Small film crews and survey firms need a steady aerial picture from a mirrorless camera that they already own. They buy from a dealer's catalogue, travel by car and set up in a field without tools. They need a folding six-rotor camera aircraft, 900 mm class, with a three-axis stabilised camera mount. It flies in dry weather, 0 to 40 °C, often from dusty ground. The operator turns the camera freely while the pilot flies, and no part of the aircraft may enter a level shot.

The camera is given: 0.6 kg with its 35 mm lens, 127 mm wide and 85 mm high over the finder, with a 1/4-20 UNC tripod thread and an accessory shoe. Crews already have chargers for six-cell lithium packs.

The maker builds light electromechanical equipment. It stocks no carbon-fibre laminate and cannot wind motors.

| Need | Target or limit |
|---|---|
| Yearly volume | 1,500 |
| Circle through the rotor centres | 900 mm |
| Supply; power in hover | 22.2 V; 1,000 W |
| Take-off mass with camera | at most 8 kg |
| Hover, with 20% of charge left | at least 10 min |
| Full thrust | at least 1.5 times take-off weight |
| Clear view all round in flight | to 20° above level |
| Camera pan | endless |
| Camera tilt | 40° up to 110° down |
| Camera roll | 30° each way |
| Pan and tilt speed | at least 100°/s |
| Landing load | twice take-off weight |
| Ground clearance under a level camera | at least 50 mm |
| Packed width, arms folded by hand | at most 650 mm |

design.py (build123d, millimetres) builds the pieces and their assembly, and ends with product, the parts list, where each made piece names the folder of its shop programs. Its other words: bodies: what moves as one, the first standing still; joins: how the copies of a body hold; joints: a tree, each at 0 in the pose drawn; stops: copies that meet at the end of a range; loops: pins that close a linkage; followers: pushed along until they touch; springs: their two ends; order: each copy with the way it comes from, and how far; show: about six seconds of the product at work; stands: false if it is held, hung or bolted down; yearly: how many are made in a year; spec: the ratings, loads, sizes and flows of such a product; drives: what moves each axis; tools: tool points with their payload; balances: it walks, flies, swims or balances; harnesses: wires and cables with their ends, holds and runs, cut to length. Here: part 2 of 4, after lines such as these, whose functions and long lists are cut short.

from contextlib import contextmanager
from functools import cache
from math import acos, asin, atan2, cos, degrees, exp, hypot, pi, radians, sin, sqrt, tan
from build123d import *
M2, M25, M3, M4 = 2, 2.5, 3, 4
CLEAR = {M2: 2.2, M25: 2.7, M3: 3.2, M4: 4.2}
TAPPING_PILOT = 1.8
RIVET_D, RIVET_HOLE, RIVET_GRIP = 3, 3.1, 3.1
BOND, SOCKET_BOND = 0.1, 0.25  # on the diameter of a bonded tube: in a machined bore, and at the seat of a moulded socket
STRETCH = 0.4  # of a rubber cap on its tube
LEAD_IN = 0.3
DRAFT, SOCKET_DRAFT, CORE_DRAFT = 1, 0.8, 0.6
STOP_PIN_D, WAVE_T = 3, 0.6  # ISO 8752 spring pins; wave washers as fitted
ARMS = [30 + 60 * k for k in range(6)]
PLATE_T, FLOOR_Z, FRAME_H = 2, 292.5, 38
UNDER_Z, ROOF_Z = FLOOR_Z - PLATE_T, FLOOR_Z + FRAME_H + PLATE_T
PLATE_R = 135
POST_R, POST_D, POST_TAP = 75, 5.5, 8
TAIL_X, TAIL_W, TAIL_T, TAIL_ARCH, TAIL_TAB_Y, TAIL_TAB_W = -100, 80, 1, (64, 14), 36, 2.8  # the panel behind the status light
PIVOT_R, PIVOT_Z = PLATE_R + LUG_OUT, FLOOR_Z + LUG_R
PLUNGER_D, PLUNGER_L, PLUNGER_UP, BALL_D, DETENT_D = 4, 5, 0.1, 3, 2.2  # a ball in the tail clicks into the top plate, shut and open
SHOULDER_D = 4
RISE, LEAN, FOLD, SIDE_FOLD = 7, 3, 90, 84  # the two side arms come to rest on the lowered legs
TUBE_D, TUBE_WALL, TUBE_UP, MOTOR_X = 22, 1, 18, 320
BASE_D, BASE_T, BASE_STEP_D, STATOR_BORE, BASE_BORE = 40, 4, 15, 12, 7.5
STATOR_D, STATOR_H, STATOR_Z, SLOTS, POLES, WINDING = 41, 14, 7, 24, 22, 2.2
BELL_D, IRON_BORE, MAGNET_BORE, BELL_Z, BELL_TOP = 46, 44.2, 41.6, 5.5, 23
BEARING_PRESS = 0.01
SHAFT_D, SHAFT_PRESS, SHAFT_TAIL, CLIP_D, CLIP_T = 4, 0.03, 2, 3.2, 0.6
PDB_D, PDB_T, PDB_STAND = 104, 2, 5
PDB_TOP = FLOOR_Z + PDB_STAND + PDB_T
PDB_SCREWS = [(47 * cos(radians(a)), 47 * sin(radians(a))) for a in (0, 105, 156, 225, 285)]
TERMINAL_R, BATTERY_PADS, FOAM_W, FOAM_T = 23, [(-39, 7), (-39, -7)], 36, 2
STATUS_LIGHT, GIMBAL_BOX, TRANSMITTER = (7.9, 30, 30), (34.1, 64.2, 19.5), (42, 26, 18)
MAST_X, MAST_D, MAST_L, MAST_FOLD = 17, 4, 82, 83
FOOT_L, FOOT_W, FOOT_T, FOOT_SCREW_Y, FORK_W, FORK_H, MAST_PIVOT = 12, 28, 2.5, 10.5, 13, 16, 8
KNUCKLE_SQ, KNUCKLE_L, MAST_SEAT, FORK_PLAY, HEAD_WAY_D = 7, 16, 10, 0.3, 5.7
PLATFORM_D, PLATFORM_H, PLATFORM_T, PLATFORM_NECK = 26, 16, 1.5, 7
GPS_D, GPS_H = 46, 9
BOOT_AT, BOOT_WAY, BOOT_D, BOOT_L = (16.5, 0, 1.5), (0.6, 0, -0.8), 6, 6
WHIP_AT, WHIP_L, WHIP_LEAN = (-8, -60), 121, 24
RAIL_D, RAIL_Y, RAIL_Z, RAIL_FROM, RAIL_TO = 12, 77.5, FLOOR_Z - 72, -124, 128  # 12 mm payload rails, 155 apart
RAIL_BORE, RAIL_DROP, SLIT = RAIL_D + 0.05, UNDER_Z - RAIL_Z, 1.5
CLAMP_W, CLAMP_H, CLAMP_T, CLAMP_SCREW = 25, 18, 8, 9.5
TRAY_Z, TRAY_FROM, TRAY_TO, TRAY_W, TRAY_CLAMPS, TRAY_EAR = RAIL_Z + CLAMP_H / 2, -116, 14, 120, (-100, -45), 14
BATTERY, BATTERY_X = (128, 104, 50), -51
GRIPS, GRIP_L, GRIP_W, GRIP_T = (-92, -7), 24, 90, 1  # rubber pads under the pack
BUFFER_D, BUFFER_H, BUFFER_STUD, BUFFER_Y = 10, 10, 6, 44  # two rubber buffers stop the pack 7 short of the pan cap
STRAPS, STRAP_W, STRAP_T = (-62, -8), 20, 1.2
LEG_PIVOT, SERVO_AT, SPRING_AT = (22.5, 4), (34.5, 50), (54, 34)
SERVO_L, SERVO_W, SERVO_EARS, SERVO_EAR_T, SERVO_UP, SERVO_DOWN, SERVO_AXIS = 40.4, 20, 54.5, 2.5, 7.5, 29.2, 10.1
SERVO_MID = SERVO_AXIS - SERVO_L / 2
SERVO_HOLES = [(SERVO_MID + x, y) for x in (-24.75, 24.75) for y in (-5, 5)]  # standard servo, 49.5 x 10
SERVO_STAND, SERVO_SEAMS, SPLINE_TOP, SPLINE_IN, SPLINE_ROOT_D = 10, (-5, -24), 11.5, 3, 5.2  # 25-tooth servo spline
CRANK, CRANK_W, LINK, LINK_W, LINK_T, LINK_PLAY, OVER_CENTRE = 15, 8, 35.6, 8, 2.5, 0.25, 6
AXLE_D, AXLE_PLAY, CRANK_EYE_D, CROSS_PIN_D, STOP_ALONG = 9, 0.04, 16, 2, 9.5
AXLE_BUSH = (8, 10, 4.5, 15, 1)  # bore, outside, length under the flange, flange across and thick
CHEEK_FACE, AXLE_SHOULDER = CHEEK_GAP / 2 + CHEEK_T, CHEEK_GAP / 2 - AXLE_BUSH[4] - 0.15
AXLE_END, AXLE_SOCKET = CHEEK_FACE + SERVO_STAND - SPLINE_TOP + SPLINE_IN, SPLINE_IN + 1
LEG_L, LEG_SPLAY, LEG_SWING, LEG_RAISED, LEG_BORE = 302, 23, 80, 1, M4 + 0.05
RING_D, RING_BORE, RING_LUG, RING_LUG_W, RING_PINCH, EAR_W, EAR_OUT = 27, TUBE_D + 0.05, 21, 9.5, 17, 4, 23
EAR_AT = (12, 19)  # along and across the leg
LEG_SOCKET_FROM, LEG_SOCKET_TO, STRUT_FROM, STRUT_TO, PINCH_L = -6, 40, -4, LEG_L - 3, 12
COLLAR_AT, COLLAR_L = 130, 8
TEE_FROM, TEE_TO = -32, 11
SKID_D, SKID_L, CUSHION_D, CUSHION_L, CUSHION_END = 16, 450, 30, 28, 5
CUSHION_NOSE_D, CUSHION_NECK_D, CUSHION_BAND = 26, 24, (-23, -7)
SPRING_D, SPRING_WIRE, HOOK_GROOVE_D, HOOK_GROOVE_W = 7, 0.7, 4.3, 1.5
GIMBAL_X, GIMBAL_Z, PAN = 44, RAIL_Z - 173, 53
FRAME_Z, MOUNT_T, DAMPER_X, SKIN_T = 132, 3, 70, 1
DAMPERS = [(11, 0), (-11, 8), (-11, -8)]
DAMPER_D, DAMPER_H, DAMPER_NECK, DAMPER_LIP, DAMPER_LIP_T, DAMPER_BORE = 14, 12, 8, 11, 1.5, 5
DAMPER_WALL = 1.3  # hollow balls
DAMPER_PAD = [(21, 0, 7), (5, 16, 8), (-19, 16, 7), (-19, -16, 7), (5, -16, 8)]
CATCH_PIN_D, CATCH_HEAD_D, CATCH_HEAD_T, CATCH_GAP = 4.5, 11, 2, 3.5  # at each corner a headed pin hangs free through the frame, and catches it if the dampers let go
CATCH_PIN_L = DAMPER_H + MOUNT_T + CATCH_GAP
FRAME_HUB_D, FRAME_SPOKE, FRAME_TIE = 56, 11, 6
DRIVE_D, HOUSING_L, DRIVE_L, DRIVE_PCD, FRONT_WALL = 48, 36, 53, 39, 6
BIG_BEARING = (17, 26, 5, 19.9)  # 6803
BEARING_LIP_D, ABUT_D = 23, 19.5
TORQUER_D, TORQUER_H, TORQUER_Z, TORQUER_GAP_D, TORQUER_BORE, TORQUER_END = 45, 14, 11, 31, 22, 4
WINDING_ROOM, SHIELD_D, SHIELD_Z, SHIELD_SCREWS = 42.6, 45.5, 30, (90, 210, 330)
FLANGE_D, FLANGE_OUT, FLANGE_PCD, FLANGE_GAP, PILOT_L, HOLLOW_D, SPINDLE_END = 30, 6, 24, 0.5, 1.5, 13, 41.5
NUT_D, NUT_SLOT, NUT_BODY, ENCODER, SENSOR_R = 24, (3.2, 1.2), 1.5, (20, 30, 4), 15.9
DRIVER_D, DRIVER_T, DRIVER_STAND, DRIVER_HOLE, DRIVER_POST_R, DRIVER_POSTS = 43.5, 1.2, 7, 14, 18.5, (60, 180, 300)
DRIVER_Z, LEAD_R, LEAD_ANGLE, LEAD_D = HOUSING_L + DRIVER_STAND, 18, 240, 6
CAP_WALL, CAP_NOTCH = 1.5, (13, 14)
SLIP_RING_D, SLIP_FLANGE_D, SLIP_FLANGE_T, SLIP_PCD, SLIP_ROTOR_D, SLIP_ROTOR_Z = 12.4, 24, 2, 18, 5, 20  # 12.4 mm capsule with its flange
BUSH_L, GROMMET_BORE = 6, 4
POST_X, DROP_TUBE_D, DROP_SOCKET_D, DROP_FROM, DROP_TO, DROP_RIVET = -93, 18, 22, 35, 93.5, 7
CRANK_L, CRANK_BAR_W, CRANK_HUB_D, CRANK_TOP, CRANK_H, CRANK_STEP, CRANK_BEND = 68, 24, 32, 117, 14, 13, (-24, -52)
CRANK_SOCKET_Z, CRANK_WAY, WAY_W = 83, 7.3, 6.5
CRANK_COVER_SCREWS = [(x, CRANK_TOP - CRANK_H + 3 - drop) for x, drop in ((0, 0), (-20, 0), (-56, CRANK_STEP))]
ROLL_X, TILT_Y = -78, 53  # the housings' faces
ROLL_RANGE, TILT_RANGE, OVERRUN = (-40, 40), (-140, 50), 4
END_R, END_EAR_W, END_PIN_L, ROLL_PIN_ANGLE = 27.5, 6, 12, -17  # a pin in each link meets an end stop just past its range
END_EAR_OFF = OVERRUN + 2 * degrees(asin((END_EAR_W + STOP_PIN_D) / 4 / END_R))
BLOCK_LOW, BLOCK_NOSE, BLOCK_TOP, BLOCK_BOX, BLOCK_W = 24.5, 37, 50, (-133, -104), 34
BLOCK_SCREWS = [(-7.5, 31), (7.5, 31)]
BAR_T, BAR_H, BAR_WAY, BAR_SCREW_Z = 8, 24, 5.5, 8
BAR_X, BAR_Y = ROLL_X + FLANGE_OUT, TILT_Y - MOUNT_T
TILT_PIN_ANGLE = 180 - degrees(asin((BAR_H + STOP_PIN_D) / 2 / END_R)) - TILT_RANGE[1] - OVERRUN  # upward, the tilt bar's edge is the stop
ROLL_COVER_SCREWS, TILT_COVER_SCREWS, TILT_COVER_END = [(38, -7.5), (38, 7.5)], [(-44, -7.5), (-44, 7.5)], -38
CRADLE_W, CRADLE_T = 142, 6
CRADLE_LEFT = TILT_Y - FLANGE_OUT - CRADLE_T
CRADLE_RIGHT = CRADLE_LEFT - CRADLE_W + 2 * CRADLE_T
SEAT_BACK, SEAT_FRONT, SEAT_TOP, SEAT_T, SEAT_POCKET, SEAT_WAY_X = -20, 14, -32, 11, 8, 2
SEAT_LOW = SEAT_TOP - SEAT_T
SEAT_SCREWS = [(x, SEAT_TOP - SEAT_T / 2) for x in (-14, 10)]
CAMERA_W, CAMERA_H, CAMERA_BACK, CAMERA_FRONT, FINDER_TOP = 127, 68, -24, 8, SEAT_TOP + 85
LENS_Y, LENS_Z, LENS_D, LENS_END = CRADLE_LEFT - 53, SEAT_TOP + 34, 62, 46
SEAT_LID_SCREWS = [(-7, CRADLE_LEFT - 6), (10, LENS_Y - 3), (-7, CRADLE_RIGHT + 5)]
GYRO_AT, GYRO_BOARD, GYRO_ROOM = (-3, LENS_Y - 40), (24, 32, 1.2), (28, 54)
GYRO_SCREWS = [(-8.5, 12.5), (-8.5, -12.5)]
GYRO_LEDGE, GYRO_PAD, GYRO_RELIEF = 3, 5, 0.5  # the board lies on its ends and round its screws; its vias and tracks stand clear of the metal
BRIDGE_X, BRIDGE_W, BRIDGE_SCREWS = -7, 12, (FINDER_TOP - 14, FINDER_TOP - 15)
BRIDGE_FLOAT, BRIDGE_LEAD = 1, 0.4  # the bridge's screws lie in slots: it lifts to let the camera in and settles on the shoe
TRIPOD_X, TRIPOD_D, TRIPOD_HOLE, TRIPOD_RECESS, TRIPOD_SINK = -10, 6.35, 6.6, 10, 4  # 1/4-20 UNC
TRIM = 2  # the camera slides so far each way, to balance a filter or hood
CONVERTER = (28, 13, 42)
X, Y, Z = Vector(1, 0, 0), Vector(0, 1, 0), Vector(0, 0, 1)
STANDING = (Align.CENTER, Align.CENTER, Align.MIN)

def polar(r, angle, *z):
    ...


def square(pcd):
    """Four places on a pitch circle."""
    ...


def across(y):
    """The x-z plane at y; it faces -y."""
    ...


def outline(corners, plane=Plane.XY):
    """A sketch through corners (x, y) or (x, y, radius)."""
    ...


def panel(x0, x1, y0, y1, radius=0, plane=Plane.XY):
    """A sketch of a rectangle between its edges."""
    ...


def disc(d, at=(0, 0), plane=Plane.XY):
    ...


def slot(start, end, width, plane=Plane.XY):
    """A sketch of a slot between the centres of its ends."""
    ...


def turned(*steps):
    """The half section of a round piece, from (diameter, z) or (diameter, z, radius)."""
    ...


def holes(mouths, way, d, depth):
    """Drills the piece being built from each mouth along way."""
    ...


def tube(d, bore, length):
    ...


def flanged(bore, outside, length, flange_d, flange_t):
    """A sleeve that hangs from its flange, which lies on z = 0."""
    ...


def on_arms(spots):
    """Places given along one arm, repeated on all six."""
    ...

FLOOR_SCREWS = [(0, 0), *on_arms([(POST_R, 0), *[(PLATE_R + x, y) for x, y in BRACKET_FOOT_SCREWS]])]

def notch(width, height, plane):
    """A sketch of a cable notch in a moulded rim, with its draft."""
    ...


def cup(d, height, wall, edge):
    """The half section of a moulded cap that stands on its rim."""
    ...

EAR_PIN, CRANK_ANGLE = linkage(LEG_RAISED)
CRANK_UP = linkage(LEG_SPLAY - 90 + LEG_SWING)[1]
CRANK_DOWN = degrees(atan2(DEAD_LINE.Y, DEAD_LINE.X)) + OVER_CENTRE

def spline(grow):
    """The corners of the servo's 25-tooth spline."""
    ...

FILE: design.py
def make_retract_shaft():
    body, journal, c = AXLE_D - AXLE_PLAY, AXLE_BUSH[0] - AXLE_PLAY, LEAD_IN
    with BuildPart() as shaft:
        revolve(turned((0, -AXLE_END), (journal - 2 * c, -AXLE_END), (journal, c - AXLE_END), (journal, -AXLE_SHOULDER), (body, -AXLE_SHOULDER), (body, AXLE_SHOULDER),
                       (journal, AXLE_SHOULDER), (journal, CHEEK_FACE - c), (journal - 2 * c, CHEEK_FACE), (0, CHEEK_FACE)))
        holes([(0, 0, -AXLE_END)], Z, SPLINE_ROOT_D, AXLE_SOCKET + 2)
        extrude(outline(spline(0.02), Plane.XY.offset(-AXLE_END)), AXLE_SOCKET, mode=Mode.SUBTRACT)
        holes([(0, AXLE_D, 0)], -Y, CROSS_PIN_D, 2 * AXLE_D)
    return shaft.part


def make_retract_crank():
    with BuildPart() as crank:
        extrude(disc(CRANK_EYE_D), EAR_W / 2, both=True)
        extrude(slot((0, 0), (CRANK, 0), CRANK_W), EAR_W / 2, both=True)
        Hole(AXLE_D / 2)
        holes([(CRANK, 0, -EAR_W)], Z, SHOULDER_D + 0.1, 2 * EAR_W)
        holes([(0, CRANK_EYE_D, 0)], -Y, CROSS_PIN_D, 2 * CRANK_EYE_D)
    return crank.part


def make_retract_link():
    with BuildPart() as link:
        with BuildSketch():
            SlotCenterPoint((LINK / 2, 0), (0, 0), LINK_W)
        extrude(amount=LINK_T)
        holes([(0, 0), (LINK, 0)], Z, SHOULDER_D + 0.1, LINK_T)
    return link.part


def ring_section(ear=True):
    """The legs' clamps: a ring with a pinch lug at -x, and a rib for an ear at +x."""
    section = disc(RING_D) + panel(-RING_LUG, 0, -RING_LUG_W / 2, RING_LUG_W / 2, 1)
    if ear:
        section += panel(0, EAR_OUT, -EAR_W / 2, EAR_W / 2, 0.5)
    return section - disc(RING_BORE)


def pinch(z):
    """Slits the ring being built, and drills its lug for the screw."""
    extrude(panel(-RING_D, 0, -SLIT / 2, SLIT / 2), LEG_L, both=True, mode=Mode.SUBTRACT)
    holes([(-RING_PINCH, 0, z)], Y, CLEAR[M3], RING_LUG_W)
    holes([(-RING_PINCH, 0, z)], -Y, M3, RING_LUG_W)


def make_leg_socket():
    section, rim = Pos(0, 0, LEG_SOCKET_FROM) * ring_section(), RING_D / 2 + 0.2
    with BuildPart() as socket:
        extrude(section, LEG_SOCKET_TO - LEG_SOCKET_FROM, dir=Z)
        extrude(panel(-RING_D, -rim, LEG_SOCKET_FROM - 5, LEG_SOCKET_TO - PINCH_L, 4.5, Plane.XZ), RING_D, both=True, mode=Mode.SUBTRACT)
        extrude(panel(rim, RING_D + 5, EAR_AT[0] + 6, LEG_SOCKET_TO + 5, 4.5, Plane.XZ), RING_D, both=True, mode=Mode.SUBTRACT)
        holes([(0, RING_D, 0)], -Y, LEG_BORE, 2 * RING_D)
        holes([(EAR_AT[1], EAR_W, EAR_AT[0])], -Y, LEG_BORE, 2 * EAR_W)
        pinch(LEG_SOCKET_TO - PINCH_L / 2)
    return socket.part


def make_spring_collar():
    section = ring_section()
    with BuildPart() as collar:
        extrude(section, COLLAR_L, dir=Z)
        holes([(EAR_AT[1], EAR_W, COLLAR_L / 2 - 1)], -Y, CLEAR[M2], 2 * EAR_W)
        pinch(COLLAR_L / 2)
    return collar.part


def make_skid_tee():
    """Its end is cut level with the ground, so that only the cushions touch."""
    section = Pos(0, 0, TEE_FROM) * ring_section(ear=False)
    with BuildPart() as tee:
        extrude(section, TEE_TO - TEE_FROM + RING_D / 2, dir=Z)
        split(bisect_by=Plane((0, 0, TEE_TO), z_dir=Z.rotate(Axis.Y, -LEG_SPLAY)), keep=Keep.BOTTOM)
        extrude(panel(-RING_D, -RING_D / 2 - 0.2, TEE_FROM + PINCH_L, TEE_TO + 5, 4.5, Plane.XZ), RING_D, both=True, mode=Mode.SUBTRACT)
        holes([(0, RING_D, 0)], -Y, SKID_D + BOND, 2 * RING_D)
        pinch(TEE_FROM + PINCH_L / 2)
    return tee.part


def make_strut():
    """A fork over the pivot bolt and a saddle on the skid set the leg's length and the skid's heading."""
    with BuildPart() as strut:
        extrude(disc(TUBE_D, plane=Plane.XY.offset(STRUT_FROM)), STRUT_TO - STRUT_FROM)
        holes([(0, 0, STRUT_FROM)], Z, TUBE_D - 2 * TUBE_WALL, STRUT_TO - STRUT_FROM)
        extrude(slot((0, 0), (0, 2 * STRUT_FROM), CLEAR[M4], Plane.XZ), TUBE_D, both=True, mode=Mode.SUBTRACT)
        holes([(0, TUBE_D, LEG_L)], -Y, SKID_D + 2 * BOND, 2 * TUBE_D)
    return strut.part


def make_skid():
    return tube(SKID_D, SKID_D - 2 * TUBE_WALL, SKID_L)


def make_skid_cushion():
    start, end = CUSHION_BAND
    with BuildPart() as cushion:
        revolve(turned((0, 0), (SKID_D - STRETCH, 0), (SKID_D - STRETCH, -CUSHION_L), (CUSHION_NECK_D - 1, -CUSHION_L), (CUSHION_NECK_D, start), (CUSHION_D - 0.4, start, 1.5),
                       (CUSHION_D, end - 1.5), (CUSHION_NOSE_D, end), (CUSHION_NOSE_D - 0.6, CUSHION_END, 7), (0, CUSHION_END)))
    return cushion.part


SPRING_EYE = Vector(LEG_PIVOT) + Vector(COLLAR_AT - 0.4, EAR_AT[1]).rotate(Axis.Z, LEG_RAISED)
SPRING_WAY = (SPRING_EYE - Vector(SPRING_AT)).normalized()
SPRING_HOOK = Vector(SPRING_AT) + SPRING_WAY * POST_D / 2
SPRING_L = round((SPRING_EYE - SPRING_HOOK).length, 1)


def make_leg_spring():
    return tube(SPRING_D, SPRING_D - 2 * SPRING_WIRE, SPRING_L)


# ---------------------------------------------------------------- gimbal

CORNERS = [Pos(sx * DAMPER_X, sy * RAIL_Y) * Rot(0, 0, 90 - 90 * sx) for sy in (1, -1) for sx in (1, -1)]


def make_damper_plate():
    with BuildPart() as plate:
        extrude(outline(DAMPER_PAD), MOUNT_T)
        holes(DAMPERS, Z, DAMPER_NECK, MOUNT_T)
        holes([(0, CLAMP_SCREW), (0, -CLAMP_SCREW)], Z, CLEAR[M25], MOUNT_T)
    return plate.part


def damper_hollow(end):
    """The half section of a damper's hollow, with its bore carried on to end."""
    roof = DAMPER_H / 2 - DAMPER_WALL
    half = [(DAMPER_LIP - 2 * DAMPER_WALL + 0.6, roof - 0.4), (DAMPER_BORE, roof), (DAMPER_BORE, end), (0, end)]
    return turned((DAMPER_D + 1.2 - 2 * DAMPER_WALL, 0, 8), *half, *[(d, -z) for d, z in half[::-1]])


def make_damper():
    seat = DAMPER_H / 2
    lip = seat + MOUNT_T
    half = [(DAMPER_LIP, seat), (DAMPER_NECK, seat), (DAMPER_NECK, lip), (DAMPER_LIP, lip), (DAMPER_LIP - 2, lip + DAMPER_LIP_T), (0, lip + DAMPER_LIP_T)]
    with BuildPart() as damper:
        revolve(turned((DAMPER_D + 2, 0, 12), *half, *[(d, -z) for d, z in half[::-1]]))
        revolve(damper_hollow(DAMPER_H), mode=Mode.SUBTRACT)
    return damper.part


def make_catch_pin():
    return flanged(CLEAR[M25], CATCH_PIN_D, CATCH_PIN_L, CATCH_HEAD_D, CATCH_HEAD_T)


def drive_seat(plane):
    """Drills a plate for a drive's flange and its four screws."""
    holes([plane.origin], plane.z_dir, FLANGE_D + 1, MOUNT_T)
    holes([plane.from_local_coords(spot) for spot in square(DRIVE_PCD)], plane.z_dir, CLEAR[M25], MOUNT_T)


def flange_seat(plane, thick, way_depth):
    """Drills a link for a drive's pilot, its four screws and the wires."""
    holes([plane.origin], plane.z_dir, BIG_BEARING[0], PILOT_L + 0.2)
    holes([plane.origin], plane.z_dir, HOLLOW_D, way_depth)
    holes([plane.from_local_coords(spot) for spot in square(FLANGE_PCD)], plane.z_dir, CLEAR[M25], thick)


def make_gimbal_frame():
    pads = [corner * outline(DAMPER_PAD) for corner in CORNERS]
    with BuildPart() as frame:
        with BuildSketch():
            Circle(FRAME_HUB_D / 2)
            for side in (1, -1):
                Rectangle(2 * hypot(DAMPER_X, RAIL_Y), FRAME_SPOKE, rotation=side * degrees(atan2(RAIL_Y, DAMPER_X)))
            with GridLocations(2 * DAMPER_X, 0, 2, 1):
                Rectangle(FRAME_TIE, 2 * RAIL_Y)
            add(pads)
        extrude(amount=MOUNT_T)
        holes([(corner * Pos(spot)).position for corner in CORNERS for spot in DAMPERS], Z, DAMPER_NECK, MOUNT_T)
        holes([(corner * Pos(0, y)).position for corner in CORNERS for y in (CLAMP_SCREW, -CLAMP_SCREW)], Z, DAMPER_NECK, MOUNT_T)  # for the catch pin and the driver
        drive_seat(Plane.XY)
    return frame.part


def make_drive_housing():
    seat, width = BIG_BEARING[1] - BEARING_PRESS, BIG_BEARING[2]
    c = LEAD_IN
    with BuildPart() as housing:
        revolve(turned((seat + 2 * c, 0), (DRIVE_D - 1, 0), (DRIVE_D, 0.5), (DRIVE_D, HOUSING_L), (SHIELD_D + 2 * c, HOUSING_L), (SHIELD_D, HOUSING_L - c), (SHIELD_D, SHIELD_Z),
                       (TORQUER_D + 0.05, SHIELD_Z), (TORQUER_D + 0.05, TORQUER_Z), (WINDING_ROOM, TORQUER_Z), (WINDING_ROOM, FRONT_WALL), (BEARING_LIP_D, FRONT_WALL),
                       (BEARING_LIP_D, width), (seat, width), (seat, c)))
        holes(square(DRIVE_PCD), Z, M25, FRONT_WALL)
        for a in SHIELD_SCREWS:
            holes([(0, 0, (SHIELD_Z + HOUSING_L) / 2)], polar(1, a, 0), CLEAR[M2], DRIVE_D)
    return housing.part


def make_drive_shaft():
    d, c, end = BIG_BEARING[0], LEAD_IN, -FLANGE_OUT - PILOT_L
    with BuildPart() as shaft:  # M17 x 1 at its inner end
        revolve(turned((HOLLOW_D + 1, end), (d - 0.05 - 2 * c, end), (d - 0.05, end + c), (d - 0.05, -FLANGE_OUT), (FLANGE_D, -FLANGE_OUT), (FLANGE_D, -FLANGE_GAP), (ABUT_D, -FLANGE_GAP),
                       (ABUT_D, 0), (d, 0), (d, SPINDLE_END - 2 * c), (d - 4 * c, SPINDLE_END), (HOLLOW_D + 1, SPINDLE_END), (HOLLOW_D, SPINDLE_END - 0.5), (HOLLOW_D, end + 0.5)))
        holes([(*spot, -FLANGE_OUT) for spot in square(FLANGE_PCD)], Z, M25, FLANGE_OUT)
    return shaft.part


def make_rotor_sleeve():
    bore, _, start, _ = BIG_BEARING
    seat, end = TORQUER_BORE - 0.04, TORQUER_Z + TORQUER_H
    with BuildPart() as sleeve:
        revolve(turned((bore + 0.05, start), (ABUT_D, start), (ABUT_D, TORQUER_Z - 1.5), (seat + 3, TORQUER_Z - 1.5), (seat + 3, TORQUER_Z), (seat, TORQUER_Z),
                       (seat, end - LEAD_IN), (seat - 2 * LEAD_IN, end), (bore + 0.05, end)))
    return sleeve.part


def make_end_shield():
    seat, width = BIG_BEARING[1] - BEARING_PRESS, BIG_BEARING[2]
    rim = SHIELD_D - 0.04
    with BuildPart() as shield:
        revolve(turned((BEARING_LIP_D, SHIELD_Z), (rim, SHIELD_Z), (rim, HOUSING_L), (seat + 2 * LEAD_IN, HOUSING_L), (seat, HOUSING_L - LEAD_IN), (seat, HOUSING_L - width), (BEARING_LIP_D, HOUSING_L - width)))
        holes([polar(DRIVER_POST_R, a, SHIELD_Z) for a in DRIVER_POSTS], Z, M2, HOUSING_L)
        holes([polar(LEAD_R, LEAD_ANGLE, SHIELD_Z)], Z, LEAD_D, HOUSING_L)
        for a in SHIELD_SCREWS:
            holes([polar(SHIELD_D / 2, a, (SHIELD_Z + HOUSING_L) / 2)], polar(-1, a, 0), M2, 6)
    return shield.part


def make_preload_nut():
    bore, step, seat = BIG_BEARING[0], HOUSING_L + NUT_BODY, ENCODER[0] - 0.05
    with BuildPart() as nut:  # M17 x 1
        revolve(turned((bore, HOUSING_L), (ABUT_D, HOUSING_L), (ABUT_D, HOUSING_L + 0.5), (NUT_D, HOUSING_L + 0.5), (NUT_D, step), (seat, step), (seat, SPINDLE_END), (bore, SPINDLE_END)))
        with Locations((0, 0, SPINDLE_END)):
            Box(NUT_D, NUT_SLOT[0], 2 * NUT_SLOT[1], mode=Mode.SUBTRACT)  # for a face spanner
    return nut.part


def make_driver_board():
    with BuildPart() as board:
        extrude(disc(DRIVER_D), DRIVER_T)
        Hole(DRIVER_HOLE / 2)
        holes([polar(DRIVER_POST_R, a) for a in DRIVER_POSTS], Z, CLEAR[M2], DRIVER_T)
    return board.part


def make_drive_cap():
    height, seat = DRIVE_L - HOUSING_L, 2 * DRIVER_STAND + DRIVER_T
    spots = [polar(DRIVER_POST_R, a) for a in DRIVER_POSTS]
    with BuildPart() as cap:
        revolve(cup(DRIVE_D, height, CAP_WALL, 2.5))
        for spot in spots:
            extrude(disc(4.3, spot, Plane.XY.offset(seat)), height - seat - CAP_WALL, taper=-DRAFT)
            extrude(disc(CLEAR[M2] + 0.2, spot, Plane.XY.offset(seat)), height - seat, taper=CORE_DRAFT, mode=Mode.SUBTRACT)
        extrude(notch(*CAP_NOTCH, Plane.YZ), DRIVE_D, mode=Mode.SUBTRACT)
    return cap.part


SLIP_SCREWS = [polar(SLIP_PCD / 2, a) for a in (0, 120, 240)]


def make_pan_cap():
    plain, foot = make_drive_cap(), Plane.XY.offset(DRIVE_L - HOUSING_L - 5)
    with BuildPart() as cap:
        add(plain)
        for spot in SLIP_SCREWS:
            extrude(disc(4.4, spot, foot), 5 - CAP_WALL, taper=-DRAFT)
            extrude(disc(TAPPING_PILOT, spot, foot), 5, taper=CORE_DRAFT, mode=Mode.SUBTRACT)
        Hole(SLIP_RING_D / 2 + 0.2)
    return cap.part


def make_slip_ring_bush():
    """Turns the slip ring's rotor with the pan shaft, and lets it find its own centre."""
    return tube(HOLLOW_D + STRETCH, SLIP_ROTOR_D - STRETCH / 2, BUSH_L)


def make_wire_bush():
    return tube(LEAD_D + STRETCH / 2, GROMMET_BORE, BUSH_L)


def make_short_wire_bush():
    return tube(LEAD_D + STRETCH / 2, GROMMET_BORE, MOUNT_T)


def crank_band(front, back, top, height, y, end=0):
    """A sketch of a band that follows the pan crank's step."""
    ends = (end,) if end else ()
    upper = [(front, top, *ends), (CRANK_BEND[0], top, 15), (CRANK_BEND[1], top - CRANK_STEP, 15), (back, top - CRANK_STEP, *ends)]
    return outline(upper + [(x, z - height, *r) for x, z, *r in upper[::-1]], across(y))


def make_pan_crank():
    half, face = CRANK_BAR_W / 2, FRAME_Z + MOUNT_T - FLANGE_OUT
    with BuildPart() as crank:
        extrude(crank_band(CRANK_HUB_D, -CRANK_L - CRANK_HUB_D, CRANK_TOP, CRANK_H, half), CRANK_BAR_W)
        extrude(disc(CRANK_HUB_D, plane=Plane.XY.offset(CRANK_TOP)), face - CRANK_TOP)
        extrude(panel(-CRANK_L - half, CRANK_HUB_D / 2 - 1, -half, half, 6), face, mode=Mode.INTERSECT)
        extrude(disc(DROP_SOCKET_D, (-CRANK_L, 0), Plane.XY.offset(CRANK_SOCKET_Z)), DROP_TO - CRANK_SOCKET_Z)
        extrude(crank_band(5, -CRANK_L - 5, CRANK_TOP - 1.5, CRANK_WAY, half, 3.3), half + 4, mode=Mode.SUBTRACT)
        flange_seat(Plane((0, 0, face), x_dir=X, z_dir=-Z), face - CRANK_TOP + CRANK_H, face - CRANK_TOP + 1.5 + CRANK_WAY)
        holes([(*spot, CRANK_TOP - CRANK_H) for spot in square(FLANGE_PCD)], Z, 5, CRANK_H)
        holes([(-CRANK_L, 0, CRANK_SOCKET_Z)], Z, DROP_TUBE_D + BOND, DROP_TO - CRANK_SOCKET_Z)
        holes([(-CRANK_L, 0, DROP_TO)], Z, HOLLOW_D, 5)
        holes([(-CRANK_L, 0, DROP_TO - DROP_RIVET)], Y, RIVET_HOLE, half)
        holes([(x, half, z) for x, z in CRANK_COVER_SCREWS], -Y, M2, 6)
    return crank.part


def make_crank_cover():
    with BuildPart() as cover:
        extrude(crank_band(8, -CRANK_L - 6, CRANK_TOP - 0.5, CRANK_H - 0.5, SKIN_T, 2), SKIN_T)
        holes([(x, 0, z) for x, z in CRANK_COVER_SCREWS], Y, CLEAR[M2], SKIN_T)
    return cover.part


def make_drop_tube():
    length = DROP_TO - DROP_FROM
    with BuildPart() as piece:
        Cylinder(DROP_TUBE_D / 2, length, align=STANDING)
        Hole(DROP_TUBE_D / 2 - TUBE_WALL)
        holes([(0, 0, DROP_RIVET), (0, 0, length - DROP_RIVET)], Y, RIVET_HOLE, DROP_TUBE_D)
    return piece.part


def make_tube_block():
    (back, front), half, neck, low = BLOCK_BOX, BLOCK_W / 2, DROP_SOCKET_D / 2, Plane.XY.offset(BLOCK_LOW)
    side = [(back, half, 6), (front, half, 1.5), (front, neck, 4.2), (POST_X, neck)]
    with BuildPart() as block:
        extrude(outline(side + [(x, -y, *r) for x, y, *r in side[::-1]], low), BLOCK_TOP - BLOCK_LOW)
        extrude(disc(DROP_SOCKET_D, (POST_X, 0), low), BLOCK_TOP - BLOCK_LOW)
        extrude(panel(POST_X, ROLL_X, -neck, neck, plane=low), BLOCK_NOSE - BLOCK_LOW)
        extrude(panel(back + 2, front - 2, 2 - half, half - 2, 4.5, low), BLOCK_TOP - BLOCK_LOW - 2, mode=Mode.SUBTRACT)
        extrude(panel(front - 8, POST_X + 4.5, -4.5, 4.5, 4.2, low), DROP_FROM - BLOCK_LOW, mode=Mode.SUBTRACT)
        holes([(POST_X, 0, BLOCK_TOP)], -Z, DROP_TUBE_D + BOND, BLOCK_TOP - DROP_FROM)
        holes([(POST_X, 0, DROP_FROM + DROP_RIVET)], Y, RIVET_HOLE, neck)
        holes([(ROLL_X, y, z) for y, z in BLOCK_SCREWS], -X, M3, 7.5)
    return block.part


def end_ear(angle, plane=Plane.XY):
    """A sketch of an end stop on the rim of a drive's plate."""
    return slot(polar(DRIVE_D / 2 - END_EAR_W, angle), polar(END_R, angle), END_EAR_W, plane)


def make_roll_plate():
    neck = DROP_SOCKET_D / 2
    with BuildPart() as plate:
        extrude(disc(DRIVE_D, plane=Plane.YZ), MOUNT_T)
        extrude(outline([(-20, 10), (20, 10), (neck + 1, BLOCK_NOSE, 3), (-neck - 1, BLOCK_NOSE, 3)], Plane.YZ), MOUNT_T)
        for angle in (ROLL_RANGE[0] - END_EAR_OFF, ROLL_RANGE[1] + END_EAR_OFF):
            extrude(end_ear(ROLL_PIN_ANGLE + angle, Plane.YZ), MOUNT_T)
        drive_seat(Plane.YZ)
        holes([(0, y, z) for y, z in BLOCK_SCREWS], X, CLEAR[M3], MOUNT_T)
    return plate.part


def roll_bar_face():
    """A sketch of the roll bar, seen along the lens."""
    hub, half = FLANGE_D / 2 + 1, BAR_H / 2
    side = [(-hub, hub, hub - 0.5), (8, hub, 15), (20, half, 15), (BAR_Y, half)]
    return outline(side + [(y, -z, *r) for y, z, *r in side[::-1]], Plane.YZ)


def make_roll_bar():
    with BuildPart() as bar:
        extrude(roll_bar_face(), BAR_T)
        extrude(panel(0, BAR_Y, -WAY_W / 2, WAY_W / 2, plane=Plane.YZ.offset(BAR_T - BAR_WAY)), BAR_WAY, mode=Mode.SUBTRACT)
        flange_seat(Plane.YZ, BAR_T, BAR_T)
        holes([(0, y, z) for y, z in ROLL_COVER_SCREWS], X, M2, BAR_T)
        holes([(0, *polar(END_R, ROLL_PIN_ANGLE))], X, STOP_PIN_D, BAR_T)
        holes([(BAR_T / 2, BAR_Y, z) for z in (BAR_SCREW_Z, -BAR_SCREW_Z)], -Y, M3, 9)
    return bar.part


def make_roll_cover():
    with BuildPart() as cover:
        extrude(roll_bar_face(), SKIN_T)
        holes([(0, y, z) for y, z in ROLL_COVER_SCREWS], X, CLEAR[M2], SKIN_T)
        holes([(0, y, z) for y, z in square(FLANGE_PCD)], X, 5.2, SKIN_T)
    return cover.part


def make_tilt_bar():
    way_x, half = BAR_X + BAR_T - BAR_WAY / 2, BAR_H / 2
    ear = end_ear(TILT_PIN_ANGLE + TILT_RANGE[0] - END_EAR_OFF)
    with BuildPart() as bar:
        with BuildSketch(across(MOUNT_T)) as face:
            Circle(DRIVE_D / 2)
            Rectangle(-BAR_X, BAR_H, align=(Align.MAX, Align.CENTER))
            add(ear)
            fillet([corner for corner in face.vertices() if abs(hypot(corner.X, corner.Y) - DRIVE_D / 2) < 0.01 and abs(corner.Y) > 1], 3.2)
        extrude(amount=MOUNT_T)
        extrude(panel(BAR_X, -DRIVE_D / 2 - 1, -half, half, plane=across(BAR_T)), BAR_T)
        extrude(panel(way_x - WAY_W / 2, -DRIVE_D / 2 + 3, -WAY_W / 2, WAY_W / 2, 3.2, across(BAR_T)), BAR_T - MOUNT_T, mode=Mode.SUBTRACT)
        drive_seat(Plane((0, 0, 0), x_dir=X, z_dir=Y))
        holes([(way_x, 0, 0)], Y, LEAD_D, BAR_T)
        holes([(BAR_X + BAR_T / 2, 0, z) for z in (BAR_SCREW_Z, -BAR_SCREW_Z)], Y, CLEAR[M3], BAR_T)
        holes([(x, 0, z) for x, z in TILT_COVER_SCREWS], Y, M2, BAR_T)
    return bar.part


def make_tilt_cover():
    side = [(BAR_X, 4.5, 1), (BAR_X + BAR_T, 4.5, 1), (BAR_X + BAR_T + 4, BAR_H / 2, 1), (TILT_COVER_END, BAR_H / 2, 2)]
    with BuildPart() as cover:
        extrude(outline(side + [(x, -z, r) for x, z, r in side[::-1]], across(SKIN_T)), SKIN_T)
        holes([(x, 0, z) for x, z in TILT_COVER_SCREWS], Y, CLEAR[M2], SKIN_T)
    return cover.part


def bridge_slot(z):
    return slot((BRIDGE_X, z - BRIDGE_FLOAT / 2), (BRIDGE_X, z + BRIDGE_FLOAT), CLEAR[M3], across(CRADLE_T))


def make_cradle_side():
    hub, top = FLANGE_D / 2 + 3, BRIDGE_SCREWS[0] + 6
    edge = [(SEAT_BACK, SEAT_LOW, 1), (SEAT_FRONT, SEAT_LOW, 1), (hub, 8, 20), (BRIDGE_X + 7, top, 5), (BRIDGE_X - 7, top, 5), (SEAT_BACK, 8, 20)]
    with BuildPart() as side:
        extrude(outline(edge, across(CRADLE_T)), CRADLE_T)
        extrude(panel(SEAT_WAY_X - WAY_W / 2, SEAT_WAY_X + WAY_W / 2, SEAT_LOW + 1, 3, 3.2, across(CRADLE_T - 2)), CRADLE_T, mode=Mode.SUBTRACT)
        extrude(panel(-15, -5, SEAT_TOP + 3, -15, 4, across(CRADLE_T)), CRADLE_T, mode=Mode.SUBTRACT)
        flange_seat(across(CRADLE_T), CRADLE_T, CRADLE_T)
        holes([(x, 0, z) for x, z in square(FLANGE_PCD)], Y, 5, 2.5)
        holes([(x, 0, z) for x, z in SEAT_SCREWS], Y, CLEAR[M3], CRADLE_T)
        extrude(bridge_slot(BRIDGE_SCREWS[0]), CRADLE_T, mode=Mode.SUBTRACT)
        extrude(disc(STOP_PIN_D, polar(END_R, TILT_PIN_ANGLE), across(CRADLE_T)), CRADLE_T, mode=Mode.SUBTRACT)
    return side.part


def make_cradle_post():
    top = BRIDGE_SCREWS[1] + 5
    edge = [(SEAT_BACK, SEAT_LOW, 1), (SEAT_FRONT, SEAT_LOW, 1), (SEAT_FRONT, SEAT_TOP + 9, 10), (BRIDGE_X + 8, top, 4), (BRIDGE_X - 8, top, 4), (SEAT_BACK, SEAT_TOP + 9, 10)]
    with BuildPart() as piece:
        extrude(outline(edge, across(CRADLE_T)), CRADLE_T)
        holes([(SEAT_WAY_X, 0, SEAT_LOW + 4.5)], Y, LEAD_D, CRADLE_T)
        holes([(x, 0, z) for x, z in SEAT_SCREWS], Y, CLEAR[M3], CRADLE_T)
        extrude(bridge_slot(BRIDGE_SCREWS[1]), CRADLE_T, mode=Mode.SUBTRACT)
    return piece.part


def trim_slot(x, width, z=0):
    return slot((x - TRIM, LENS_Y), (x + TRIM, LENS_Y), width, Plane.XY.offset(z))

def make_camera_seat():
    low, (x, y), (wide, long) = Plane.XY.offset(SEAT_LOW), GYRO_AT, GYRO_ROOM
    screw_x, screw_y = GYRO_SCREWS[0]
    with BuildPart() as seat:
        extrude(panel(SEAT_BACK, SEAT_FRONT, CRADLE_RIGHT, CRADLE_LEFT, plane=low), SEAT_T)
        extrude(panel(x - wide / 2, x + wide / 2, y - long / 2, y + long / 2, 3.5, low), SEAT_POCKET, mode=Mode.SUBTRACT)
        for back, half in ((-wide / 2, screw_y - GYRO_PAD / 2), (screw_x + GYRO_PAD / 2, GYRO_BOARD[1] / 2 - GYRO_LEDGE)):
            extrude(panel(x + back, x + wide / 2, y - half, y + half, 3.5, low), SEAT_POCKET + GYRO_RELIEF, mode=Mode.SUBTRACT)
        extrude(panel(x - wide / 2, x + wide / 2, LENS_Y + 10, CRADLE_LEFT - 11, 3.5, low), SEAT_POCKET, mode=Mode.SUBTRACT)
        extrude(panel(SEAT_WAY_X - WAY_W / 2, SEAT_WAY_X + WAY_W / 2, CRADLE_RIGHT, CRADLE_LEFT, plane=low), SEAT_POCKET, mode=Mode.SUBTRACT)
        extrude(trim_slot(TRIPOD_X, TRIPOD_HOLE, SEAT_LOW), SEAT_T, mode=Mode.SUBTRACT)
        extrude(trim_slot(TRIPOD_X, TRIPOD_RECESS, SEAT_LOW), TRIPOD_SINK, mode=Mode.SUBTRACT)
        holes([(x + u, y + v, SEAT_TOP) for u, v in GYRO_SCREWS], -Z, M2, SEAT_POCKET)
        holes([(*spot, SEAT_LOW) for spot in SEAT_LID_SCREWS], Z, M2, 6)
        for end, way in ((CRADLE_LEFT, -Y), (CRADLE_RIGHT, Y)):
            holes([(u, end, z) for u, z in SEAT_SCREWS], way, M3, 7.5)
    return seat.part


def make_gyro_lid():
    with BuildPart() as lid:
        extrude(panel(SEAT_BACK, SEAT_FRONT, CRADLE_RIGHT, CRADLE_LEFT, 2), SKIN_T)
        extrude(trim_slot(TRIPOD_X, TRIPOD_RECESS), SKIN_T, mode=Mode.SUBTRACT)
        holes(SEAT_LID_SCREWS, Z, CLEAR[M2], SKIN_T)
    return lid.part


def make_gyro_board():
    wide, long, thick = GYRO_BOARD
    with BuildPart() as board:
        extrude(panel(-wide / 2, wide / 2, -long / 2, long / 2, 2), thick)
        holes(GYRO_SCREWS, Z, CLEAR[M2], thick)
    return board.part


def make_cradle_bridge():
    (left, right), top = BRIDGE_SCREWS, FINDER_TOP + 4
    back = [(31, top, 25), (-21, top, 3.2), (-21, top + 7, 1), (-41, top + 7, 1), (-41, top - 1, 3.2), (-59, top - 5, 20), (-67, right + 5, 5)]  # from the lens's axis
    belly = [(-57, top - 9, 10), (-35, FINDER_TOP, 30), (29, FINDER_TOP, 15)]
    edge = [(CRADLE_LEFT, left - 4), (CRADLE_LEFT, left + 6), *[(LENS_Y + y, z, r) for y, z, r in back], (CRADLE_RIGHT, right + 5), (CRADLE_RIGHT, right - 3),
            (CRADLE_RIGHT + 11, right - 3, 2), *[(LENS_Y + y, z, r) for y, z, r in belly], (CRADLE_LEFT - 11, left + 4, 6), (CRADLE_LEFT - 11, left - 4, 2)]
    with BuildPart() as bridge:
        extrude(outline(edge, Plane.YZ), BRIDGE_W / 2, both=True)
        chamfer(bridge.faces().filter_by(Axis.X).edges(), BRIDGE_LEAD)
        holes([(0, CRADLE_LEFT, left)], -Y, M3, 7.5)
        holes([(0, CRADLE_RIGHT, right)], Y, M3, 7.5)
        extrude(trim_slot(0, CLEAR[M4], FINDER_TOP), BRIDGE_W, mode=Mode.SUBTRACT)
    return bridge.part


# ---------------------------------------------------------------- bought units

def make_stator():
    with BuildPart() as stator:
        with BuildSketch(Plane.XY.offset(STATOR_Z)):
            Circle(STATOR_D / 2)
            with PolarLocations(STATOR_D / 2, SLOTS, 180 / SLOTS):
                Rectangle(4, 1.2, mode=Mode.SUBTRACT)
            Circle(STATOR_BORE / 2, mode=Mode.SUBTRACT)
        extrude(amount=STATOR_H)
        with Locations((0, 0, STATOR_Z + STATOR_H / 2)), PolarLocations(15.5, SLOTS):
            Box(7, 2.8, STATOR_H + 2 * WINDING)
    return stator.part


def make_magnet_ring():
    with BuildPart() as ring:
        with BuildSketch(Plane.XY.offset(STATOR_Z)):
            Circle(IRON_BORE / 2)
            Circle(MAGNET_BORE / 2, mode=Mode.SUBTRACT)
            with PolarLocations(MAGNET_BORE / 2, POLES):
                Rectangle(4, 1, mode=Mode.SUBTRACT)
        extrude(amount=STATOR_H)
        revolve(turned((IRON_BORE, BELL_Z), (BELL_D, BELL_Z), (BELL_D, BELL_TOP), (IRON_BORE, BELL_TOP)))
    return ring.part


def make_gimbal_stator():
    low, top, inner, outer = TORQUER_Z, TORQUER_Z + TORQUER_H, TORQUER_GAP_D + 1, WINDING_ROOM - 1.6
    with BuildPart() as stator:
        revolve(turned((TORQUER_GAP_D, low), (TORQUER_D, low), (TORQUER_D, top), (TORQUER_GAP_D, top)))
        revolve(turned((inner, low - TORQUER_END, 1.5), (outer, low - TORQUER_END, 1.5), (outer, top + TORQUER_END, 1.5), (inner, top + TORQUER_END, 1.5)))
    return stator.part


def make_slip_ring_body():
    face = DRIVE_L + SLIP_FLANGE_T
    with BuildPart() as body:
        revolve(turned((0, 30), (SLIP_RING_D, 30), (SLIP_RING_D, DRIVE_L), (SLIP_FLANGE_D, DRIVE_L), (SLIP_FLANGE_D, face), (SLIP_RING_D, face), (SLIP_RING_D, face + 2), (0, face + 2)))
        holes([(0, 0, 30)], Z, SLIP_ROTOR_D + 0.1, 12)
        holes([(*spot, DRIVE_L) for spot in SLIP_SCREWS], Z, 2.4, SLIP_FLANGE_T)
    return body.part


def make_slip_ring_rotor():
    with BuildPart() as rotor:
        extrude(disc(SLIP_ROTOR_D, plane=Plane.XY.offset(SLIP_ROTOR_Z)), 21.9)
    return rotor.part


def make_servo_case():
    """The ears' upper face lies on z = 0."""
    plan = panel(SERVO_AXIS - SERVO_L, SERVO_AXIS, -SERVO_W / 2, SERVO_W / 2, 1.5)
    seam = plan - offset(plan, -0.4)
    with BuildPart() as case:
        extrude(Pos(0, 0, -SERVO_DOWN) * plan, SERVO_DOWN + SERVO_UP)
        extrude(panel(SERVO_MID - SERVO_EARS / 2, SERVO_MID + SERVO_EARS / 2, -SERVO_W / 2, SERVO_W / 2, 1.5), -SERVO_EAR_T)
        holes(SERVO_HOLES, -Z, 3.4, SERVO_EAR_T)
        for z in SERVO_SEAMS:
            extrude(Pos(0, 0, z) * seam, 0.4, mode=Mode.SUBTRACT)
        extrude(disc(13, plane=Plane.XY.offset(SERVO_UP)), 0.6)
        holes([(0, 0, SERVO_UP + 0.6)], -Z, 6, 7)
    return case.part


def make_servo_output():
    with BuildPart() as output:
        extrude(disc(5.9, plane=Plane.XY.offset(SERVO_UP + 0.6)), -6.9)
        extrude(outline(spline(0), Plane.XY.offset(SERVO_UP)), SPLINE_TOP - SERVO_UP)
        holes([(0, 0, SPLINE_TOP)], -Z, M3, 6)
    return output.part


def boxed(size, radius=3, edge=0.8):
    """A unit in a plain case."""
    with BuildPart() as case:
        extrude(panel(-size[0] / 2, size[0] / 2, -size[1] / 2, size[1] / 2, radius), size[2])
        chamfer(case.edges().group_by(Axis.Z)[-1], edge)
    return case.part


def make_battery():
    with BuildPart() as pack:
        Box(*BATTERY, align=STANDING)
        fillet(pack.edges(), 4)
    return pack.part


def make_battery_strap():
    half, top, t = BATTERY[1] / 2, BATTERY[2], STRAP_T
    with BuildPart() as strap:
        for grow, mode in ((t, Mode.ADD), (0, Mode.SUBTRACT)):
            side = [(half + grow, -GRIP_T - PLATE_T - grow), (half + grow, top + grow, 4 + grow)]
            extrude(outline(side + [(-y, *rest) for y, *rest in side[::-1]], Plane.YZ), STRAP_W / 2, both=True, mode=mode)
    return strap.part


def make_satellite_receiver():
    with BuildPart() as puck:
        revolve(turned((0, 0), (GPS_D - 8, 0, 4), (GPS_D + 2, GPS_H / 2 - 0.5, 2), (GPS_D - 14, GPS_H, 12), (0, GPS_H)))
        extrude(disc(BOOT_D, plane=Plane(BOOT_AT, z_dir=BOOT_WAY)), BOOT_L, taper=8)  # the lead's boot
    return puck.part


def make_whip_aerial():
    with BuildPart() as aerial:
        Cone(5, 3, 8, align=STANDING)
        with Locations(Pos(0, 0, 3) * Rot(0, WHIP_LEAN, 0)):
            Cylinder(1.2, WHIP_L - 3, align=STANDING)
    return aerial.part


def make_cloverleaf_aerial():
    """An SMA plug on a bent stem along -x, with three wire lobes."""
    tip = Vector(-52, 0, -34)
    with BuildPart() as aerial:
        with BuildLine():
            Spline((-14, 0, 0), tip, tangents=(-X, (-0.3, 0, -1)))
        sweep(disc(2.6, plane=Plane.YZ.offset(-14)))
        extrude(disc(8, plane=Plane.YZ), -15)
        holes([(0, 0, 0)], -X, 6.35, 6)
        with Locations(tip):
            Sphere(3)
        for a in (0, 120, 240):
            with Locations(Pos(tip) * Rot(0, 17, a) * Pos(9, 0, 0) * Rot(45, 0, 0)):
                Torus(8, 0.5)
    return aerial.part


def make_video_transmitter():
    case = boxed(TRANSMITTER, 2)
    with BuildPart() as unit:
        add(case)
        extrude(disc(6.35, (0, TRANSMITTER[2] / 2), Plane.YZ.offset(-TRANSMITTER[0] / 2)), -5.5)  # SMA socket, 1/4-36
    return unit.part


def make_camera():
    left = CRADLE_LEFT - 1.5
    right, top = left - CAMERA_W, SEAT_TOP + CAMERA_H - 2
    front = Plane.YZ.offset(CAMERA_FRONT)
    with BuildPart() as camera:
        extrude(outline([(CAMERA_BACK, left, 5), (CAMERA_BACK, right, 6), (32, right, 12), (32, right + 30, 12), (CAMERA_FRONT, right + 34, 4), (CAMERA_FRONT, left, 5)], Plane.XY.offset(SEAT_TOP)), top - SEAT_TOP)
        fillet(camera.edges().group_by(Axis.Z)[-1], 3)
        extrude(outline([(LENS_Y - 25, top - 4), (LENS_Y + 25, top - 4), (LENS_Y + 14, FINDER_TOP, 3), (LENS_Y - 14, FINDER_TOP, 3)], front), CAMERA_BACK - CAMERA_FRONT)
        extrude(panel(LENS_Y - 15, LENS_Y + 15, top - 3, FINDER_TOP - 4, 5, Plane.YZ.offset(CAMERA_BACK)), -9)  # eyepiece
        extrude(panel(left - 86, left - 8, SEAT_TOP + 5, top - 9, 2, Plane.YZ.offset(CAMERA_BACK)), -3)  # screen
        for x, y, d, h in ((-8, -37, 19, 9), (-14, -56, 14, 6), (20, -60, 10, 4)):  # dials and shutter button
            extrude(disc(d, (x, LENS_Y + y), Plane.XY.offset(top)), h)
        for d, end in ((LENS_D, 16), (LENS_D - 3, 22), (LENS_D, 38), (LENS_D - 6, LENS_END)):
            extrude(disc(d, (LENS_Y, LENS_Z), front), end - CAMERA_FRONT)
        extrude(disc(LENS_D - 13, (LENS_Y, LENS_Z), Plane.YZ.offset(LENS_END)), 4, dir=-X, taper=55, mode=Mode.SUBTRACT)
        holes([(TRIPOD_X, LENS_Y, SEAT_TOP)], Z, TRIPOD_D, 7)
        holes([(BRIDGE_X, LENS_Y, FINDER_TOP)], -Z, M4, 7)
    return camera.part


def thumb_screw(d, length, head_d, head_h, neck_d=0, neck_h=0):
    with BuildPart() as screw:
        with BuildSketch(Plane.XY.offset(neck_h)):
            Circle(head_d / 2)
            with PolarLocations(head_d / 2, 12):
                Circle(head_d / 20, mode=Mode.SUBTRACT)
        extrude(amount=head_h)
        if neck_h:
            extrude(disc(neck_d), neck_h)
        extrude(disc(d), -length)
    return screw.part


# ---------------------------------------------------------------- standard parts

HEADS = {("ISO7380", M25): (4.7, 1.4, 1.5), ("ISO7380", M3): (5.7, 1.65, 2), ("ISO4762", M2): (3.8, 2, 1.5), ("ISO4762", M25): (4.5, 2.5, 2),
         ("ISO4762", M3): (5.5, 3, 2.5), ("ISO4762", M4): (7, 4, 3)}  # diameter, height, key


def hexagon(flats, z):
    with BuildSketch(Plane.XY.offset(z)) as sketch:
        RegularPolygon(flats / 2, 6, major_radius=False)
    return sketch.sketch


def screw(standard, d, length):
    head, high, key = HEADS[standard, d]
    crown = [(head, 0.15 * high), (0.9 * head, 0.4 * high), (0.45 * head, high)] if standard == "ISO7380" else [(head, 0.9 * high), (0.91 * head, high)]
    with BuildPart() as piece:
        revolve(turned((0, -length), (0.76 * d, -length), (d, 0.12 * d - length), (d, 0), (head, 0), *crown, (0, high)))
        extrude(hexagon(key, high), -0.55 * high, mode=Mode.SUBTRACT)
    return piece.part


def shoulder_screw(shoulder, threaded, head, high):
    with BuildPart() as piece:
        revolve(turned((0, -shoulder - threaded), (M3, -shoulder - threaded), (M3, -shoulder), (SHOULDER_D, -shoulder), (SHOULDER_D, 0), (head, 0), (head, high - 0.9), (head - 2, high), (0, high)))
        extrude(hexagon(2, high), -1.2, mode=Mode.SUBTRACT)
    return piece.part


STANDOFFS = {"Servo standoff": (M3, 0.5, 5.5, SERVO_STAND, 6, 7), "Driver standoff": (M2, 0.4, 3.5, DRIVER_STAND, 4, 5)}  # thread, pitch, flats, length, stud, tapped depth


def standoff(d, pitch, flats, length, stud, tapped):
    with BuildPart() as piece:
        extrude(hexagon(flats, 0), length)
        extrude(disc(d), -stud)
        holes([(0, 0, length)], -Z, d, tapped)
    return piece.part


def make_battery_buffer():
    with BuildPart() as piece:
        revolve(turned((0, -BUFFER_STUD), (M3, -BUFFER_STUD), (M3, 0), (BUFFER_D, 0), (BUFFER_D, BUFFER_H, 1), (0, BUFFER_H)))
    return piece.part


def make_plunger_body():
    with BuildPart() as body:
        Cylinder(PLUNGER_D / 2, PLUNGER_L, align=STANDING)
        holes([(0, 0)], Z, BALL_D + 0.06, PLUNGER_L - 1.9)
    return body.part


def make_plunger_ball():
    with BuildPart() as ball:
        Sphere(BALL_D / 2)
    return ball.part


def tapping_screw(length):
    with BuildPart() as piece:
        revolve(turned((0, -length), (0.4, -length), (2.2, 1.8 - length), (2.2, 0), (4.2, 0), (4.2, 1.1), (2.8, 1.8), (0, 1.8)))
        with Locations((0, 0, 1.8)):
            Box(2.2, 0.5, 1.8, mode=Mode.SUBTRACT)
            Box(0.5, 2.2, 1.8, mode=Mode.SUBTRACT)
    return piece.part


def make_grub_screw():
    with BuildPart() as piece:
        revolve(turned((0, -6), (1.9, -6), (M25, -5.7), (M25, 0), (0, 0)))
        extrude(hexagon(1.3, 0), -1.5, mode=Mode.SUBTRACT)
    return piece.part


def lock_nut(d, flats, body, high):
    with BuildPart() as nut:
        extrude(hexagon(flats, 0), body)
        extrude(disc(0.95 * flats, plane=Plane.XY.offset(body)), high - body, taper=14)
        Hole(d / 2)
    return nut.part


def make_blind_rivet():
    with BuildPart() as rivet:
        revolve(turned((0, 0.4), (2, 0.4), (2, 1.3), (4, 1.1), (6.3, 0.45), (6.3, 0), (RIVET_D, 0), (RIVET_D, -RIVET_GRIP), (4.3, -RIVET_GRIP - 0.15), (4.3, -RIVET_GRIP - 1.2), (3, -RIVET_GRIP - 2.2), (0, -RIVET_GRIP - 2.2)))
    return rivet.part


def make_e_clip():
    with BuildPart() as clip:
        extrude(disc(7), CLIP_T)
        Hole(CLIP_D / 2)
        extrude(panel(0, 4, -1.35, 1.35), CLIP_T, mode=Mode.SUBTRACT)
    return clip.part


def spring_pin(d, length):
    """Drawn as squeezed in its hole."""
    with BuildPart() as pin:
        Cylinder(d / 2, length)
        chamfer(pin.edges().filter_by(GeomType.CIRCLE), d / 10)
        Hole(0.3 * d)
    return pin.part


def inner_ring(bore, outside, width, ring):
    return tube(ring, bore, width)


def outer_ring(bore, outside, width, ring):
    """With its balls and shields, which stand back from the faces."""
    land = outside - (ring - bore)
    with BuildPart() as piece:
        revolve(turned((ring + 0.1, 0.3), (land, 0.3), (land, 0), (outside, 0), (outside, width), (land, width), (land, width - 0.3), (ring + 0.1, width - 0.3)))
    return piece.part


# ---------------------------------------------------------------- assembly, in its order

PLACES, BODIES, JOINS, JOINTS, STOPS, LOOPS, FOLLOWERS, SPRINGS, DRIVES = {}, {"frame": []}, [], [], [], [], [], [], []
ORDER = []
benches = [ORDER]


def spot(frame, *at):
    return [round(v, 3) for v in (frame * Pos(*at)).position]


def heading(frame, way):
    return [round(v, 6) for v in (frame * Pos(way)).position - frame.position]


def copy_of(piece, place, body):
    PLACES.setdefault(piece, []).append(place)
    name = f"{piece}-{len(PLACES[piece])}"
    BODIES.setdefault(body, []).append(name)
    return name


def step(names, frame, way, travel, **more):
    benches[-1].append({"put": names, **more} if way is None or not benches[-1] else {"put": names, "from": heading(frame, way), "travel": travel})


def put(piece, place, way=Z, travel=30, body="frame", how=None, to=None, **more):
    """Fits one copy, which comes from way in its own frame."""
    name = copy_of(piece, place, body)
    step([name], place, way, travel, **more)
    if how:
        JOINS.append([name, to, how])
    return name


def fasten(piece, frame, spots, out, body="frame", travel=13):
    """Fits screws, nuts, washers or rivets whose heads look toward out."""
    names = [copy_of(piece, frame * Plane(at, z_dir=out).location, body) for at in spots]
    length = piece.rpartition("x")[2]
    step(names, frame, out, int(length) + 1 if length.isdigit() else travel)
    return names


def bearing(piece, place, way, travel, fixed, moving, housing, shaft):
    rings = [copy_of(f"{piece} outer", place, fixed), copy_of(f"{piece} inner", place, moving)]
    step(rings, place, way, travel)
    JOINS.extend([[rings[0], housing, "press"], [rings[1], shaft, "press"]])  # the inner ring is a push fit, held endwise by a clip or nut


@contextmanager
def group(name, frame, way, travel):
    benches.append([])
    yield
    steps = benches.pop()
    benches[-1].append({"group": name, "steps": steps})
    step([f"@{name}"], frame, way, travel)


def hinge(name, on, frame, axis, **more):
    JOINTS.append({"name": name, "type": "hinge", "on": on, "moves": name, "at": spot(frame, 0, 0, 0), "axis": heading(frame, axis), **more})


def level(spots, z):
    return [(x, y, z) for x, y in spots]


HUB = Location()
ARM_FRAMES = [Rot(0, 0, a) * Pos(PIVOT_R, 0, PIVOT_Z) * Rot(0, -RISE, 0) for a in ARMS]
HANDS = [-1, 1] * 3  # 1 turns anticlockwise, seen from above
PODS = [arm * Pos(MOTOR_X, 0, TUBE_UP) * Rot(hand * LEAN, 0, 0) for arm, hand in zip(ARM_FRAMES, HANDS)]
SIDES = {name: Rot(0, 0, turn) * Pos(0, RAIL_Y, RAIL_Z) * Plane.YZ.location for name, turn in (("left", 0), ("right", 180))}
GEAR_UP, GEAR_DOWN = round(CRANK_UP - CRANK_ANGLE, 1), round(CRANK_DOWN - CRANK_ANGLE, 1)
MOUNT = Pos(GIMBAL_X, 0, GIMBAL_Z + FRAME_Z)
PANNED = Pos(GIMBAL_X, 0, GIMBAL_Z) * Rot(0, 0, PAN)
GIMBAL = PANNED * Pos(-CRANK_L - POST_X, 0, 0)
DRIVE_AT = {"pan": MOUNT * Pos(0, 0, MOUNT_T) * Rot(0, 0, -90),
            "roll": GIMBAL * Plane((ROLL_X, 0, 0), x_dir=Z, z_dir=-X).location,
            "tilt": GIMBAL * Plane((0, TILT_Y, 0), x_dir=-X, z_dir=Y).location}
GYRO = GIMBAL * Pos(*GYRO_AT, SEAT_LOW + SEAT_POCKET) * Rot(180, 0, 0)
MAST = Pos(MAST_X, 0, ROOF_Z + PLATE_T + MAST_PIVOT)
GPS_UP = KNUCKLE_L + MAST_L + PLATFORM_H - 2 * MAST_SEAT
BOXES = {"Flight controller": Rot(0, 0, 60) * Pos(82, 0, FLOOR_Z + FOAM_T), "Inertial unit": Pos(80, 0, FLOOR_Z),
         "Power module": Rot(0, 0, 120) * Pos(82, 0, FLOOR_Z), "Status light": Pos(TAIL_X - STATUS_LIGHT[0] / 2 - 0.1, 0, FLOOR_Z)}
UNDER_TRAY = {"Gimbal control box": Pos(-94, 20, TRAY_Z) * Rot(180, 0, 0), "Video transmitter": Pos(-95, -46, TRAY_Z) * Rot(180, 0, 0)}
CONVERTER_AT = GIMBAL * Pos(-5, CRADLE_RIGHT - CRADLE_T - CONVERTER[1] / 2, SEAT_TOP + 11)


def build_centre():
    floor = put("Bottom plate", Pos(0, 0, UNDER_Z))
    for a in ARMS:
        put("Hinge bracket", Rot(0, 0, a) * Pos(PLATE_R, 0, FLOOR_Z))
    fasten("Frame post", HUB, level(on_arms([(POST_R, 0)]), FLOOR_Z), Z)
    put("Cover post", Pos(0, 0, FLOOR_Z))
    fasten("Button screw M2.5x6", HUB, level(FLOOR_SCREWS, UNDER_Z), -Z)
    fasten("Board spacer", HUB, level(PDB_SCREWS, FLOOR_Z), Z)
    put("Power board", Pos(0, 0, FLOOR_Z + PDB_STAND), Z, 40)
    fasten("Button screw M3x14", HUB, level(PDB_SCREWS, UNDER_Z), -Z)
    fasten("Lock nut M3", HUB, level(PDB_SCREWS, PDB_TOP), Z)
    return floor


def build_avionics(floor):
    pad = put("Foam pad", BOXES["Flight controller"] * Pos(0, 0, -FOAM_T), Z, 40, how="glue", to=floor)
    for piece, place in BOXES.items():
        put(piece, place, Z, 40, how="glue", to=pad if piece == "Flight controller" else floor)
